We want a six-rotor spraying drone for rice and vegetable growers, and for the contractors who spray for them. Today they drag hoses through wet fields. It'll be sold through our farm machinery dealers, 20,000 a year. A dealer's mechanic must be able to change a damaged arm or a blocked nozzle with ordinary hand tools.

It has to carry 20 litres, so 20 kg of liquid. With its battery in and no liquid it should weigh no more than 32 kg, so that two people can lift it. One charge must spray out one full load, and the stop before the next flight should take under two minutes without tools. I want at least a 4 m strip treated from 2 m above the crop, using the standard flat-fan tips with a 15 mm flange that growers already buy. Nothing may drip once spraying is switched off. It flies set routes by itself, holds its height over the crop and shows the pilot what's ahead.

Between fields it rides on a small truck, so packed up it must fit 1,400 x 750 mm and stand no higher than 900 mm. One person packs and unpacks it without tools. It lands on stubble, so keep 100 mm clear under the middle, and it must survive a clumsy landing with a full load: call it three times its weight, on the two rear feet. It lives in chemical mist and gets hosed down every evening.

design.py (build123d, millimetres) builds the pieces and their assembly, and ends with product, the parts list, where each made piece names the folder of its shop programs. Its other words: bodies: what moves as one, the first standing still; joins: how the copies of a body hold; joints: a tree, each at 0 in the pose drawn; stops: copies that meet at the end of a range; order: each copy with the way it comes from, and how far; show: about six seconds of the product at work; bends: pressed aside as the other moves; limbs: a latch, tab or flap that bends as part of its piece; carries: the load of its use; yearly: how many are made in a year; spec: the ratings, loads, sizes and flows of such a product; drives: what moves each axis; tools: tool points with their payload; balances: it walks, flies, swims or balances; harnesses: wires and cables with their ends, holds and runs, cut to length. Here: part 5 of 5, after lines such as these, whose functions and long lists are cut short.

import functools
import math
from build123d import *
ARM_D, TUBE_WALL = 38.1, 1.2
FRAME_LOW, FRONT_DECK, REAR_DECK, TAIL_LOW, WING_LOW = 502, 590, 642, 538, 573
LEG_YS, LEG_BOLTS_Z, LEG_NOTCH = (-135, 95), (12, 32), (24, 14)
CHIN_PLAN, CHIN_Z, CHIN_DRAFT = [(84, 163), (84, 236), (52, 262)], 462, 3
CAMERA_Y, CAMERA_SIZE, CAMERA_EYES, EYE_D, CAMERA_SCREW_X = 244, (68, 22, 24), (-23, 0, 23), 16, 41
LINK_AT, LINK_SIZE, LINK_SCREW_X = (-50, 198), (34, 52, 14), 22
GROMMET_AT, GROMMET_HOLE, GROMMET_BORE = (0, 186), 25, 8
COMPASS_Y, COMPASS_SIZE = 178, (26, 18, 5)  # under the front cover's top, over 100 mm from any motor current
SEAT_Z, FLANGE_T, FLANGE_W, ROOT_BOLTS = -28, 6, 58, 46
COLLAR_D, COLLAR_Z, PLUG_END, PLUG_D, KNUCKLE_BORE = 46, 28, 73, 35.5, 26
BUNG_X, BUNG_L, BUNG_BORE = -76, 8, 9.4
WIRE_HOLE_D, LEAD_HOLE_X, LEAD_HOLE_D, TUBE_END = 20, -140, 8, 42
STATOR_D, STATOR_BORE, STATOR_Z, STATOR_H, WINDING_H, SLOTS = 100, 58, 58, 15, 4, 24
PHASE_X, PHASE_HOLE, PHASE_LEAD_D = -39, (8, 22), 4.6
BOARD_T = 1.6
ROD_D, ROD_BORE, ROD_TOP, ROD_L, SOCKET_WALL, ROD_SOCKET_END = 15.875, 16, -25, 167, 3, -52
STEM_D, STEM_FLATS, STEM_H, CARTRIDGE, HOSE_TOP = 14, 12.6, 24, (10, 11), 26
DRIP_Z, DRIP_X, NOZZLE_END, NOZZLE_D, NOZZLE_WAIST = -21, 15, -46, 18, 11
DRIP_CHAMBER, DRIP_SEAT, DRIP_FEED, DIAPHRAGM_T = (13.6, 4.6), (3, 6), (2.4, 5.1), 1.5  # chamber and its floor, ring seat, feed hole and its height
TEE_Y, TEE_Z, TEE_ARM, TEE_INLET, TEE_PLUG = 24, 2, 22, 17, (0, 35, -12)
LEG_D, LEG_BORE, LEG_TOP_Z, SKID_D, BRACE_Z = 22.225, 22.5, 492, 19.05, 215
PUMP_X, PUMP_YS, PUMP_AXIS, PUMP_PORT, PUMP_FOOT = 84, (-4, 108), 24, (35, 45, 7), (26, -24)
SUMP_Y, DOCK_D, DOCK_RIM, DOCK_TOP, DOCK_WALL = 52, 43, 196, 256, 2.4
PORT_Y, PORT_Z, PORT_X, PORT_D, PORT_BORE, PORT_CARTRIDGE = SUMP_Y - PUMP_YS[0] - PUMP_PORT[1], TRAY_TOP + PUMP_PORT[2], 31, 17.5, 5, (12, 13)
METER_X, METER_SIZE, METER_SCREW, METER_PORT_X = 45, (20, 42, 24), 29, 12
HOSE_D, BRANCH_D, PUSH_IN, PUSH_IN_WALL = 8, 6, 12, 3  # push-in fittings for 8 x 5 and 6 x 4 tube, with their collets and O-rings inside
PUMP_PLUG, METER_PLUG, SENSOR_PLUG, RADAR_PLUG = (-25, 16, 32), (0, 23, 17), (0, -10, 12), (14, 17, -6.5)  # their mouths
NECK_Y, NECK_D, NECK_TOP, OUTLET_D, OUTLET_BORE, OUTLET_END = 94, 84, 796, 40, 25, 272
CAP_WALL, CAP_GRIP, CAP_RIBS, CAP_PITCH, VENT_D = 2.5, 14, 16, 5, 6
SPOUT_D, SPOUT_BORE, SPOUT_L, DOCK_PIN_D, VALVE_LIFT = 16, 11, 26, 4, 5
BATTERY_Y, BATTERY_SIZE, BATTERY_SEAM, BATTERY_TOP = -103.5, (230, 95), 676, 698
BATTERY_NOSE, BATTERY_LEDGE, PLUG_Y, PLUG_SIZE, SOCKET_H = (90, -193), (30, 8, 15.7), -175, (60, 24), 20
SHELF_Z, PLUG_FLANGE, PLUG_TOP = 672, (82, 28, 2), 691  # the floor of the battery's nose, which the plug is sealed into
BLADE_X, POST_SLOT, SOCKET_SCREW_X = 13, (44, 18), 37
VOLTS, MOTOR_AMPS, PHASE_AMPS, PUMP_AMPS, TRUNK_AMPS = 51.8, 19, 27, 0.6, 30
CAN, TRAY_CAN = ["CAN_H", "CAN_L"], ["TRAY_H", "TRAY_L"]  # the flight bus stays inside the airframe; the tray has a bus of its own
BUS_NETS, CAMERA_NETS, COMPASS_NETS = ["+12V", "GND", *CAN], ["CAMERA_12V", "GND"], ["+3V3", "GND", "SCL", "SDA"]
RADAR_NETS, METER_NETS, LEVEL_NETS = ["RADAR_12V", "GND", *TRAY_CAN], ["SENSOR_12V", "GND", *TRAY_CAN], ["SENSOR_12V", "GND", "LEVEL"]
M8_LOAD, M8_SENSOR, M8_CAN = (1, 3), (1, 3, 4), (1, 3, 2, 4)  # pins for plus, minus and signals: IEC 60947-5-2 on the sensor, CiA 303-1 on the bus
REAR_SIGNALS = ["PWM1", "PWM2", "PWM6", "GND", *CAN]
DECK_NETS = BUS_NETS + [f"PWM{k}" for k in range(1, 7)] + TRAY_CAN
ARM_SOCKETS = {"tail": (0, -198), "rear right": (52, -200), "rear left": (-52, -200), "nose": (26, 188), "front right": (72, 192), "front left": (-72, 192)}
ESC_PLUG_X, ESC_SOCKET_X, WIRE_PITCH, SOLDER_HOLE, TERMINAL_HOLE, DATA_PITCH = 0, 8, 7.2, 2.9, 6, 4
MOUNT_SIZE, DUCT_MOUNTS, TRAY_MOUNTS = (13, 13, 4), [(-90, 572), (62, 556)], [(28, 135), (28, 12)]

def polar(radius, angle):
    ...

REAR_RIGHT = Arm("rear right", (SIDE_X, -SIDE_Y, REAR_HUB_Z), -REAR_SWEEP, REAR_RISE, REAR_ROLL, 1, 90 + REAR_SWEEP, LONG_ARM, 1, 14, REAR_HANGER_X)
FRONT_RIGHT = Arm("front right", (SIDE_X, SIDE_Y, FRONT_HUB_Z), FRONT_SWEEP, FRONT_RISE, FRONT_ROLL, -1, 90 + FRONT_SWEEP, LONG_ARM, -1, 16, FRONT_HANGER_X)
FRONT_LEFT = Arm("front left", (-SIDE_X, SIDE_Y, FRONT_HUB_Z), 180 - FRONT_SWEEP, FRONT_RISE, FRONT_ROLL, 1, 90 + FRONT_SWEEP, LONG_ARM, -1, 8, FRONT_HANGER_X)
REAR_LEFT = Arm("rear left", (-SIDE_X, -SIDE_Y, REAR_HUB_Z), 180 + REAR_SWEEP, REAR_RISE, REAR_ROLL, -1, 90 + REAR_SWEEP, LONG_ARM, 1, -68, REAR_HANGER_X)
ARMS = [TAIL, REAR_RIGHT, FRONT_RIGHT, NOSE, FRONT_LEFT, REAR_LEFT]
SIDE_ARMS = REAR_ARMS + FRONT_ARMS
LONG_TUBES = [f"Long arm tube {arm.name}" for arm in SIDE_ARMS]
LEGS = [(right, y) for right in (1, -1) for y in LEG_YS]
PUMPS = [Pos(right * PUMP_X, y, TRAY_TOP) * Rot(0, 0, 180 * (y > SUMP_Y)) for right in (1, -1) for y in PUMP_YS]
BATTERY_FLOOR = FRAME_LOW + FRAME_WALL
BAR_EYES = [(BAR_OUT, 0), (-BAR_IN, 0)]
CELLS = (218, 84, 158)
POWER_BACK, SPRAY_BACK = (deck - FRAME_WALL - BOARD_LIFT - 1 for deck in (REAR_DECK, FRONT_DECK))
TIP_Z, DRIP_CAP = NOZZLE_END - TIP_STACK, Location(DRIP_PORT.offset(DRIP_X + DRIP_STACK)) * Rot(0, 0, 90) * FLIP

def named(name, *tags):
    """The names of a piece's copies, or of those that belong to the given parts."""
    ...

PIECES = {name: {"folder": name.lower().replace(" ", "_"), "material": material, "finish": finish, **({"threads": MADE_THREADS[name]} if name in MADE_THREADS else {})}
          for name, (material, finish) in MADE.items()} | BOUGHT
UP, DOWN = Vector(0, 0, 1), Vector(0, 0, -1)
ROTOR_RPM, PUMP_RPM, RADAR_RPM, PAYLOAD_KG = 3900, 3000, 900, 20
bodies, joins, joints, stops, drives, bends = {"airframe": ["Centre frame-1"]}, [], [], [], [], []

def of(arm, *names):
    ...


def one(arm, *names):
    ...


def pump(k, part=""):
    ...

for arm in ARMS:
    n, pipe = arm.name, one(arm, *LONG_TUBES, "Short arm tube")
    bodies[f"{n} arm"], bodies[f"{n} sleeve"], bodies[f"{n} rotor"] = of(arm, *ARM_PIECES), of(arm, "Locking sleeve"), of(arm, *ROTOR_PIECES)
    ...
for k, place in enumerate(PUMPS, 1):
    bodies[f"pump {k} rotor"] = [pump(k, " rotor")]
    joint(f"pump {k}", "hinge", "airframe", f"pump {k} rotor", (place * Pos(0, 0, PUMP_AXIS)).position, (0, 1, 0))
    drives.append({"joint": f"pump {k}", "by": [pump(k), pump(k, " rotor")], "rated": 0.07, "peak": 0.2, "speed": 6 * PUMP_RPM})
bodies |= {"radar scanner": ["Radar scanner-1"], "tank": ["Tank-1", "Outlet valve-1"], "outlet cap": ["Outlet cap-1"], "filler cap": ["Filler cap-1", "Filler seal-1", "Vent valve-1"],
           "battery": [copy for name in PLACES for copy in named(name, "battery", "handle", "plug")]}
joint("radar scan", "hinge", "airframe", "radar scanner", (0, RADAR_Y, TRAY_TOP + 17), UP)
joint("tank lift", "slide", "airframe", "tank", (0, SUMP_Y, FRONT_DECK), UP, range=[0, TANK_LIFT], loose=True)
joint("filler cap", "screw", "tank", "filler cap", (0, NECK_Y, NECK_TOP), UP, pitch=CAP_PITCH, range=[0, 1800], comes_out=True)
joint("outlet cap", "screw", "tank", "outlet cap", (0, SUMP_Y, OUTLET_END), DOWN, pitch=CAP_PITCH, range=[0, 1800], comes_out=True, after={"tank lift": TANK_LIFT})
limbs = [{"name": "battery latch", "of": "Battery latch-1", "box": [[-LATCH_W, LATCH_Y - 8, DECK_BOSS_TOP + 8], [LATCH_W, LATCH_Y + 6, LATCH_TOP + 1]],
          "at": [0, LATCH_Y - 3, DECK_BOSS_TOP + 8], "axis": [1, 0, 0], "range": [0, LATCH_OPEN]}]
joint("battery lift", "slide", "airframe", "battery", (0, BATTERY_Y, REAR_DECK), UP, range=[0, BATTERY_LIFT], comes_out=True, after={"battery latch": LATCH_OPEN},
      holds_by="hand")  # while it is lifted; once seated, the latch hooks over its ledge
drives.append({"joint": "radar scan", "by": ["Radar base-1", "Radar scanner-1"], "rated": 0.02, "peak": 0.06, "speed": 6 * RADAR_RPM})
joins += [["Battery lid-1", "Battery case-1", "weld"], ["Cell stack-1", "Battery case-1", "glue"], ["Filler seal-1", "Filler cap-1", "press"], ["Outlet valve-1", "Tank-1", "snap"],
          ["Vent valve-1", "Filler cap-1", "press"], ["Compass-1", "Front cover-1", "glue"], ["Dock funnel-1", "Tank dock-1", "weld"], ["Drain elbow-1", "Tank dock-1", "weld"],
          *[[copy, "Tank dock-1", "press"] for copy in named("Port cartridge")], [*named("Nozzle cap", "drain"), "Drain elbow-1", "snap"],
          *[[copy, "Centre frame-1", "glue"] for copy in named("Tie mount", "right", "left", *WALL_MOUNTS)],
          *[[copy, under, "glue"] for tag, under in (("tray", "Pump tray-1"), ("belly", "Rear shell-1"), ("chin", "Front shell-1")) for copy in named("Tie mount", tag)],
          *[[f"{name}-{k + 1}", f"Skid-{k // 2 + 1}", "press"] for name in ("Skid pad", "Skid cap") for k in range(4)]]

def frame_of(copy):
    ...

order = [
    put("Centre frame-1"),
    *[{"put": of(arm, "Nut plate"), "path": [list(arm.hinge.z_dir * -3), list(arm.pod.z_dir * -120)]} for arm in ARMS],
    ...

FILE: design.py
# ---- Wiring
# 51.8 V (58.8 V full), 120 A in a loaded hover, 160 A without end, 280 A for 10 s: cells, their protection board and fuse (switched by the battery button, which cuts every drive),
#   blade connector, distribution board. The battery reports current, cell voltages and heat over CAN, so the flight board throttles back before it trips.
#   Each rotor: AWG12 with an XT60 at each end, through hinge and tube to its motor controller, which holds it to 46 A by its shunts (19 A in hover). The front three hang on
#   two trunks of 8 mm2 with XT90. Throttle goes by PWM; valve and lamp commands go out, and speed and faults come back, by a twisted CAN pair.
#   The radio link sends the pilot's stop to all six controllers by the same pair, without the flight board.
#   Pumps, 4 x 0.6 A: 3.5 A fuse and low-side switches on the spray board, tray harness.
# Two 12 V converters on the spray board, rated 100 V (flight) and 75 V (payload). The flight rail feeds flight board (deck harness) and radio (chin harness), and is backed by the other through a diode.
#   The payload rail feeds radar, flow meters and level sensor (tray harness) and camera behind a fuse for each branch. Every plug out of doors is a moulded-on, sealed M8.
# 12 V, 1 A, on each motor controller: gate drivers, arm lamp and spray valve. Each processor has its own 3.3 V. The motors have no brakes or encoders.
harnesses = []
HOSE, SLEEVED_D, COAX_D = "red PU hose", 8.6, 1.13
PUMP_OF = {"rear right": 1, "rear left": 2, "front left": 3, "front right": 4}


def spot(frame, *point):
    return list(frame.from_local_coords(point))


def end(copy, by, place, out, **more):
    """An end on a bought unit, given in that piece's own coordinates."""
    frame = frame_of(copy)
    turn = lambda way: list(frame.from_local_coords(way) - frame.origin)
    return {"on": copy, "by": by, "at": spot(frame, *place), "out": turn(out), "row": turn((0, 1, 0) if not out[1] else (1, 0, 0)), **more}


def socket(copy, ref, **more):
    return {"board": copy, "ref": ref, **more}


def tie(copy, place, along):
    return {"tie": copy, "at": list(place), "along": list(along)}


def mount_tie(copy, bundle):
    frame = frame_of(copy)
    return tie(copy, spot(frame, 0, 0, MOUNT_SIZE[2] + bundle / 2), frame.y_dir)


def run(start, length, *way, **cover):
    via = [start, length, *map(list, way[:-1]), way[-1]]
    return {"via": via, **cover} if cover else via


def harness(name, after, ends, holds, runs, **carried):
    harnesses.append({"name": name, "after": after, "ends": ends, "holds": holds, "runs": runs, **carried})


def power_pair(a, b, amps, size="AWG12"):
    return [["GND", f"{a}.1", f"{b}.1", f"{size} black silicone", amps], ["BAT", f"{a}.2", f"{b}.2", f"{size} red silicone", amps]]


def thin_wires(nets, a, first, b, amps, pins=None):
    colour = lambda net: {"2V": "red", "V3": "red", "ND": "black", "_H": "yellow", "_L": "green"}.get(net[-2:], "white")
    return [[net, f"{a}.{first + k}", f"{b}.{pins[k] if pins else k + 1}", f"AWG26 {colour(net)} silicone", amps] for k, net in enumerate(nets)]


def single(name, after, kind, d, a, b, *runs, **holds):
    harness(name, after, {"a": a, "b": b}, holds, list(runs), cables=[{"kind": kind, "d": d, "from": "a", "to": "b"}])


def arm_wiring(k, arm):
    body, controller, bung = "Spray board-1" if arm.front else "Distribution board-1", one(arm, "Motor controller board"), one(arm, "Cable bung")
    (x, y), z, mounted = ARM_SOCKETS[arm.name], (SPRAY_BACK if arm.front else POWER_BACK) - 48, one(arm, "Hinge nut")
    ends = {"feed": socket(body, f"J1{k}", after=mounted), "command": socket(body, f"J2{k}", after=mounted), "power": socket(controller, "J1"),
            "control": socket(controller, "J3"), "lamp": end(one(arm, "Arm lamp"), "JST GH 2", (0, 0, -BOARD_T), (0, 0, -1))}
    holds = {"bay": {"at": [x, y, z], "along": list(DOWN)}, "bung": {"by": bung, "at": spot(arm.pod, BUNG_X, 0, 0), "along": list(arm.pod.x_dir), "after": bung}}
    inside = Vector(spot(arm.hinge, 0, 0, SEAT_Z - 22))
    slack = ((2 * x + inside.X) / 3, (2 * y + inside.Y) / 3, z - 18)  # the loop that folding draws on
    runs = [run("feed", 23, "bay"), run("command", 44, "bay"),
            run("bay", arm.length + BUNG_X + (206 if arm in SIDE_ARMS else 160), slack, inside, arm.hinge.origin, spot(arm.hinge, 0, 0, PLUG_END), "bung", cover="braid"),
            run("bung", 112, spot(arm.pod, -48, 0, 9), spot(arm.pod, -18, 0, -12), "power"), run("bung", 140, spot(arm.pod, -35, 11, -6), spot(arm.pod, 14, 6, -6), "control"),
            run("bung", 172, spot(arm.pod, -35, -13, 6), spot(arm.pod, 5, -12, -9), spot(arm.pod, 22, 12, -6), "lamp")]
    wires = power_pair("feed", "power", MOTOR_AMPS) + thin_wires([f"PWM{k}>PWM", "GND", *CAN], "command", 1, "control", 0.01) + thin_wires(["+12V", "LAMP"], "control", 5, "lamp", 0.08)
    if arm in SIDE_ARMS:
        valve, hung = one(arm, "Solenoid tee"), f"@{arm.name} hanger"
        ends["valve"] = end(valve, "M8 3", TEE_PLUG, (0, 1, 0), exit=list(arm.pod.z_dir), after=hung, fitted_in_place=True)
        holds["rod"] = tie(one(arm, "Drop rod"), spot(arm.bar, -ROD_D / 2 - 1.8, 0, 75), -arm.pod.z_dir) | {"after": hung}
        way = [(LEAD_HOLE_X + 22, 8, -7), (LEAD_HOLE_X, 0, -ARM_D / 2), (LEAD_HOLE_X + 5, 0, -36), (arm.hanger_x - 22, 0, -66)]
        runs += [run("bung", 246 if arm.front else 181, *[spot(arm.pod, *p) for p in way], "rod"),
                 run("rod", 110, spot(frame_of(valve), -12 * arm.hose_side, TEE_Y + 8, TEE_Z + 38), "valve", cover="sleeve")]
        wires += thin_wires(["+12V", "VALVE"], "control", 7, "valve", 0.17, M8_LOAD)
    harness(f"{arm.name} arm", one(arm, "Lead grommet", "Sleeve stop"), ends, holds, runs, wires=wires)
    harness(f"{arm.name} phases", of(arm, "Controller screw")[-1],
            {"a": end(one(arm, "Stator"), "lead", (PHASE_X, 0, STATOR_Z - WINDING_H), (0, 0, -1), pitch=WIRE_PITCH), "b": socket(controller, "J2", out=list(arm.pod.z_dir))}, {}, [run("a", 13.7, "b")],
            wires=[[phase, f"a.{pin}", f"b.{pin}", "AWG12 black silicone", PHASE_AMPS] for pin, phase in enumerate("UVW", 1)])


def arm_hoses(arm):
    """From the arm's own pump up the far side of a front leg and along the body, both in a black chafe sleeve; then in a slack loop past the hinge, along the tube and
    down the rod to the valve, and from there to the two nozzles. The right pumps feed the rear arms, and the left pumps the front arms."""
    n, right, valve, number = arm.name, arm.right, one(arm, "Solenoid tee"), PUMP_OF[arm.name]
    flank, ahead, (reach, y, z) = -1 if arm.front else 1, 1 if number % 2 == 0 else -1, PUMP_PORT
    leg, outward = named("Leg")[LEGS.index((flank, LEG_YS[1]))], -flank * ahead
    up = frame_of(leg)
    on_leg = lambda height: tie(leg, spot(up, *polar((LEG_D + SLEEVED_D) / 2, flank * (90 + 20 * ahead)), height + 6 * ahead), up.z_dir)
    lying = (-arm.pod.z_dir if arm.front else (arm.pod.y_dir * right + arm.pod.z_dir).normalized()) * (ARM_D + HOSE_D) / 2
    pipe, along_tube = one(arm, *LONG_TUBES), lambda x: arm.hinge.origin + arm.pod.x_dir * x + lying
    first, last = (205, 575) if arm.front else (260, 440)
    holds = {"knee": on_leg(325), "hip": on_leg(395), "inner": tie(pipe, along_tube(first), arm.pod.x_dir), "outer": tie(pipe, along_tube(last), arm.pod.x_dir),
             "rod": tie(one(arm, "Drop rod"), spot(frame_of(valve), 0, (ROD_D + HOSE_D) / 2, 95), -arm.pod.z_dir)}
    mounts = named("Tie mount", n, {REAR_LEFT: "belly", FRONT_RIGHT: "chin"}.get(arm))
    holds |= {f"mount {k}": mount_tie(copy, SLEEVED_D) for k, copy in enumerate(mounts, 1)}
    sleeved = [("a", 200 - 10 * ahead, (flank * (168 - 8 * ahead), 86 + 4 * ahead, 248), (flank * (180 - 6 * ahead), 120, 280), "knee"), ("knee", 70, "hip")]
    if arm.front:
        bare = [("inner", last - first + 3, along_tube(390) + DOWN * 18, "outer"), ("outer", 122, "rod")]
    else:
        bare = [("inner", last - first + 0.3, "outer"), ("outer", 206, spot(arm.pod, arm.hanger_x - 62, right * 32, 0), "rod")]
    if arm is FRONT_LEFT:
        bare += [("hip", 365, (-178, 125, 478), (-290, 205, 462), "inner")]
    elif arm is FRONT_RIGHT:
        sleeved += [("hip", 152, (-138, 140, 455), (-105, 172, 455), "mount 1"), ("mount 1", 105.3, "mount 2"), ("mount 2", 126, "mount 3")]
        bare += [("mount 3", 275, (215, 170, 488), (270, 175, 490), (320, 225, 510), "inner")]
    elif arm is REAR_RIGHT:
        sleeved += [("hip", 180, (176, 120, 470), (176, 92, 522), "mount 1"), ("mount 1", 155, (166, -60, 532), "mount 2")]
        bare += [("mount 2", 372, (215, -150, 595), "inner")]
    else:
        sleeved += [("hip", 148, (170, 108, 468), (172, 86, 506), "mount 1"), ("mount 1", 152.5, "mount 2"), ("mount 2", 248, (158, -180, 516), (100, -215, 505), "mount 3")]
        bare += [("mount 3", 168, (-80, -231, 512), "mount 4"), ("mount 4", 370, (-205, -175, 558), (-250, -155, 604), (-330, -200, 622), "inner")]
    single(f"{n} hose", STANDING, HOSE, HOSE_D, end(pump(number), "fitting", (outward * (reach - PUSH_IN), y, z), (outward, 0, 0)),
           end(valve, "fitting", (0, TEE_Y, TEE_INLET - PUSH_IN), (0, 0, 1)),
           *[run(*way, cover="sleeve") for way in sleeved], *[run(*way) for way in bare], run("rod", 92, "b"), **holds)
    for nozzle, (x, _), which in zip(of(arm, "Hose cartridge"), BAR_EYES, ("outer", "inner")):
        way = math.copysign(1, x) * arm.hose_side
        single(f"{n} {which} branch", one(arm, "Bar nut"), HOSE, BRANCH_D, end(valve, "fitting", (way * TEE_ARM, TEE_Y, TEE_Z), (way, 0, 0)),
               end(nozzle, "fitting", (0, 0, HOSE_TOP - STEM_H), (0, 0, 1)), run("a", abs(x) + 5, spot(arm.bar, x - math.copysign(28, x), 8 * arm.hose_side, 29), "b"))


PLUG_LEAD_Z = BATTERY_FLOOR + CAP_WALL + CELLS[2] + 17 - REAR_DECK
STANDING, PACK_OPEN = named("Socket screw")[-1], named("Body screw", "plug")[-1]
for k, arm in enumerate(ARMS, 1):
    arm_wiring(k, arm)
for arm in SIDE_ARMS:
    arm_hoses(arm)

for k, (side, right) in enumerate((("right", 1), ("left", -1))):
    trunk = {"rear": socket("Distribution board-1", f"J{k + 2}"), "front": socket("Spray board-1", f"J{k + 2}")}
    behind, ahead = [(right * 82, -176, 572), (right * 120, -172, 588), (right * 133, -142, 588)], [(right * 134, 128, 540), (right * 118, 160, 532), (right * 78, 172, 517)]
    ways = [run("rear", 180, *behind, "aft"), run("aft", 156, "fore", cover="braid"), run("fore", 205, *ahead, "front")]
    lines = power_pair("rear", "front", TRUNK_AMPS, "8 mm2")
    if right > 0:
        trunk |= {"rear signals": socket("Distribution board-1", "J4"), "front signals": socket("Spray board-1", "J4")}
        ways += [run("rear signals", 230, (48, -166, 575), *behind[1:], "aft", cover="sleeve"), run("fore", 245, *ahead, (42, 166, 528), "front signals", cover="sleeve")]
        lines += thin_wires(REAR_SIGNALS, "front signals", 1, "rear signals", 0.01)
    harness(f"{side} trunk", named("Board screw")[-1], trunk, dict(zip(("aft", "fore"), (mount_tie(copy, 13) for copy in named("Tie mount", side)))), ways, wires=lines)
    single(f"{side} satellite lead", named("Damper screw")[-1], "coax", COAX_D, end(f"Satellite antenna-{k + 1}", "lead", (0, 0, -9), (0, 0, -1)),
           socket("Flight board-1", f"J{k + 2}", exit=[0, 1, 0]), run("a", 185, (right * 122, 192, 612), (right * 75, 222, 602), "b"))
    single(f"{side} whip lead", "Antenna nut-2", "coax", COAX_D, end(f"Whip antenna-{k + 1}", "lead", (0, 0, 9), (0, 0, 1)),
           end("Radio link-1", "U.FL", (right * 10, 16, 4 + LINK_SIZE[2]), (0, 0, 1), exit=[right, 0, 0]), run("a", (170, 75)[k], (right * 88, 216, 520), (right * 74, 215, 496), "b"))
    harness(f"{side} battery lead", PACK_OPEN, {"a": end("Cell stack-1", "lead", (right * BLADE_X, -28, CELLS[2] + 17), (0, -1, 0)),
                                                "b": end("Battery plug-1", "solder", (right * BLADE_X, PLUG_SIZE[1] / 2, PLUG_LEAD_Z), (0, 1, 0))}, {}, [run("a", 31, "b")],
            wires=[[("BAT", "GND")[k], "a.1", "b.1", f"AWG4 {('red', 'black')[k]} silicone", 120]])
harness("battery data", PACK_OPEN, {"a": end("Cell stack-1", "lead", (0, -28, CELLS[2] + 17), (0, -1, 0)),
                                    "b": end("Battery plug-1", "solder", (0, PLUG_SIZE[1] / 2, PLUG_LEAD_Z), (0, 1, 0))}, {}, [run("a", 33, "b")], wires=thin_wires(CAN, "a", 1, "b", 0.01))
harness("button", PACK_OPEN, {"a": end("Battery button-1", "JST GH 3", (0, 0, -12), (0, 0, -1)), "b": end("Cell stack-1", "lead", (50, 20, CELLS[2] + 8), (1, 0, 0))}, {},
        [run("a", 105, (95, BATTERY_Y - 10, SHELF_Z), (88, BATTERY_Y + 20, SHELF_Z), "b")], wires=thin_wires(["WAKE", "CHARGE_LAMP", "GND"], "a", 1, "b", 0.02))
harness("compass", named("Damper screw")[-1], {"a": socket("Flight board-1", "J4"), "b": end("Compass-1", "JST GH 4", (0, 0, COMPASS_SIZE[2]), (0, 0, 1), keyed="by label")}, {},
        [run("a", 135, (28, 184, 640), "b", cover="twisted")], wires=thin_wires(COMPASS_NETS, "a", 1, "b", 0.01))
harness("deck", named("Damper screw")[-1], {"a": socket("Flight board-1", "J1"), "b": socket("Spray board-1", "J5")}, {},
        [run("a", 130, (0, 228, 624), (0, 246, FRONT_DECK), (0, 236, 559), "b")], wires=thin_wires(DECK_NETS, "a", 1, "b", 0.15))
harness("chin", named("Hinge nut")[-1], {"a": socket("Spray board-1", "J8", keyed="by label"),
                                         "radio": end("Radio link-1", "JST GH 4", (0, -12, 4 + LINK_SIZE[2]), (0, 0, 1)),
                                         "camera": end("Camera-1", "JST GH 2", (-26, 0, 2 + CAMERA_SIZE[2]), (0, 0, 1))}, {},
        [run("a", 160, (-62, 205, 535), (-30, 190, 510), "radio"), run("a", 145, (-30, 210, 535), (-14, 228, 520), "camera")],
        wires=thin_wires(BUS_NETS, "a", 1, "radio", 0.35) + thin_wires(CAMERA_NETS, "a", 5, "camera", 0.5))
single("video", "Antenna nut-2", "coax", COAX_D, end("Camera-1", "lead", (-10, -CAMERA_SIZE[1] / 2, 12), (0, -1, 0)),
       end("Radio link-1", "solder", (LINK_SIZE[0] / 2, 12, 12), (1, 0, 0)), run("a", 37, "b"))
harness("tray", named("Hinge nut")[-1],
        {"pumps": socket("Spray board-1", "J6"), "sensors": socket("Spray board-1", "J7"),
         **{f"pump {k}": end(pump(k), "M8 3", (hand * PUMP_PLUG[0], *PUMP_PLUG[1:]), (-hand, 0, 0), after=STANDING, keyed="by length") for k, hand in enumerate((1, -1, -1, 1), 1)},
         **{name: end(copy, plug, mouth, (0, -1, 0), after=STANDING, keyed="by length") for name, copy, plug, mouth in (
             ("radar", "Radar base-1", "M8 4", RADAR_PLUG), ("meter", "Flow meter-1", "M8 4", (0, -METER_PLUG[1], METER_PLUG[2])), ("level", "Level sensor-1", "M8 4", SENSOR_PLUG))}},
        {"chin": {"at": [*GROMMET_AT, 505], "along": list(DOWN)}, **dict(zip(("fore", "aft"), (mount_tie(copy, 8) | {"after": STANDING} for copy in named("Tie mount", "tray"))))},
        [run("pumps", 70, "chin"), run("sensors", 70, "chin"), run("chin", 315, (*GROMMET_AT, CHIN_Z - 10), (28, 168, 380), (28, 168, 270), "fore", cover="braid"),
         *[run(*way, cover="sleeve") for way in (
             ("fore", 124, (28, SUMP_Y, 232), "aft"), ("fore", 115, (27, 112, 252), (16, 120, 272), (6, 106, 273), "pump 2"), ("fore", 115, (28, 112, 252), (14, 112, 277), "pump 4"),
             ("fore", 150, (38, 112, 242), (29, 122, 256), (18, 152, 238), (14, 175, 233), "radar"), ("aft", 80, (27, -12, 252), (16, -2, 271), "pump 1"),
             ("aft", 90, (18, -4, 250), (0, 6, 270), "pump 3"), ("aft", 98, (30, -28, 238), (42, -32, 252), "meter"), ("aft", 120, (26, -55, 240), (14, -68, 247), "level"))]],
        wires=[[net, f"pumps.{2 * k - 2 + pin}", f"pump {k}.{M8_LOAD[pin - 1]}", f"AWG24 {colour} silicone", PUMP_AMPS] for k in range(1, 5)
               for pin, net, colour in ((1, "PUMP_BAT", "red"), (2, f"PUMP{k}", "black"))]
        + thin_wires(RADAR_NETS, "sensors", 1, "radar", 1, M8_CAN) + thin_wires(METER_NETS, "sensors", 5, "meter", 0.1, M8_CAN)
        + thin_wires(LEVEL_NETS, "sensors", 9, "level", 0.01, M8_SENSOR))
harness("meter link", STANDING, {name: end(copy, "M8 4", (0, way * METER_PLUG[1], METER_PLUG[2]), (0, way, 0), exit=[-way, 0, 0], row=list(UP), keyed="by length")
                                 for name, copy, way in zip("ab", named("Flow meter"), (1, -1))}, {},
        [run("a", 82, "b", cover="sleeve")], wires=thin_wires([net for _, net in sorted(zip(M8_CAN, METER_NETS))], "a", 1, "b", 0.05))


def running(turns, spraying):
    """All six rotors, each its own way round, with radar and pumps."""
    return {**{f"{arm.name} rotor": 360 * turns * arm.spin for arm in ARMS}, "radar scan": 120 * turns, **{f"pump {k + 1}": 360 * spraying for k in range(len(PUMPS))}}


nozzle = frame_of("Nozzle body-1")
flows = [{"of": "water", "bar": 0.05, "in": [0, SUMP_Y, OUTLET_END + 2 * VALVE_LIFT],
          "out": [METER_X + METER_PORT_X, SUMP_Y - PORT_Y, PORT_Z], "bore": 2.5},  # tank, strainer, dock and meter to a pump's inlet
         {"of": "water", "bar": 3, "in": spot(nozzle, 0, 0, STEM_H - 2), "out": spot(nozzle, DRIP_X - 2, 0, DRIP_Z + DRIP_FEED[1]), "bore": 2},  # branch hose to the diaphragm
         {"of": "water", "bar": 3, "in": spot(nozzle, DRIP_X - 2, 0, DRIP_Z), "out": spot(nozzle, 0, 0, TIP_Z - 4), "bore": 2}]  # and from its seat to the tip

product = {
    "name": "Six-rotor crop-spraying drone",
    "yearly": 20000,
    "pieces": PIECES,
    "bodies": bodies,
    "joins": joins,
    "joints": joints,
    "limbs": limbs,
    "bends": bends,
    "stops": stops,
    "drives": drives,
    "tools": [{"on": "Tank-1", "at": [0, SUMP_Y, FRAME_LOW], "payload_kg": PAYLOAD_KG}],
    "balances": True,  # it flies
    "carries": [{"on": ["Tank-1"], "newtons": 10 * PAYLOAD_KG}],
    "harnesses": harnesses,
    "order": order,
    "show": [{"move": running(0.25, 0), "seconds": 1.5}, {"move": running(1.5, 1), "seconds": 4, "steady": True}],
    "spec": {"grams": 27500, "volts": VOLTS, "watts": 6200, "flows": flows},  # with the battery, tank empty
}
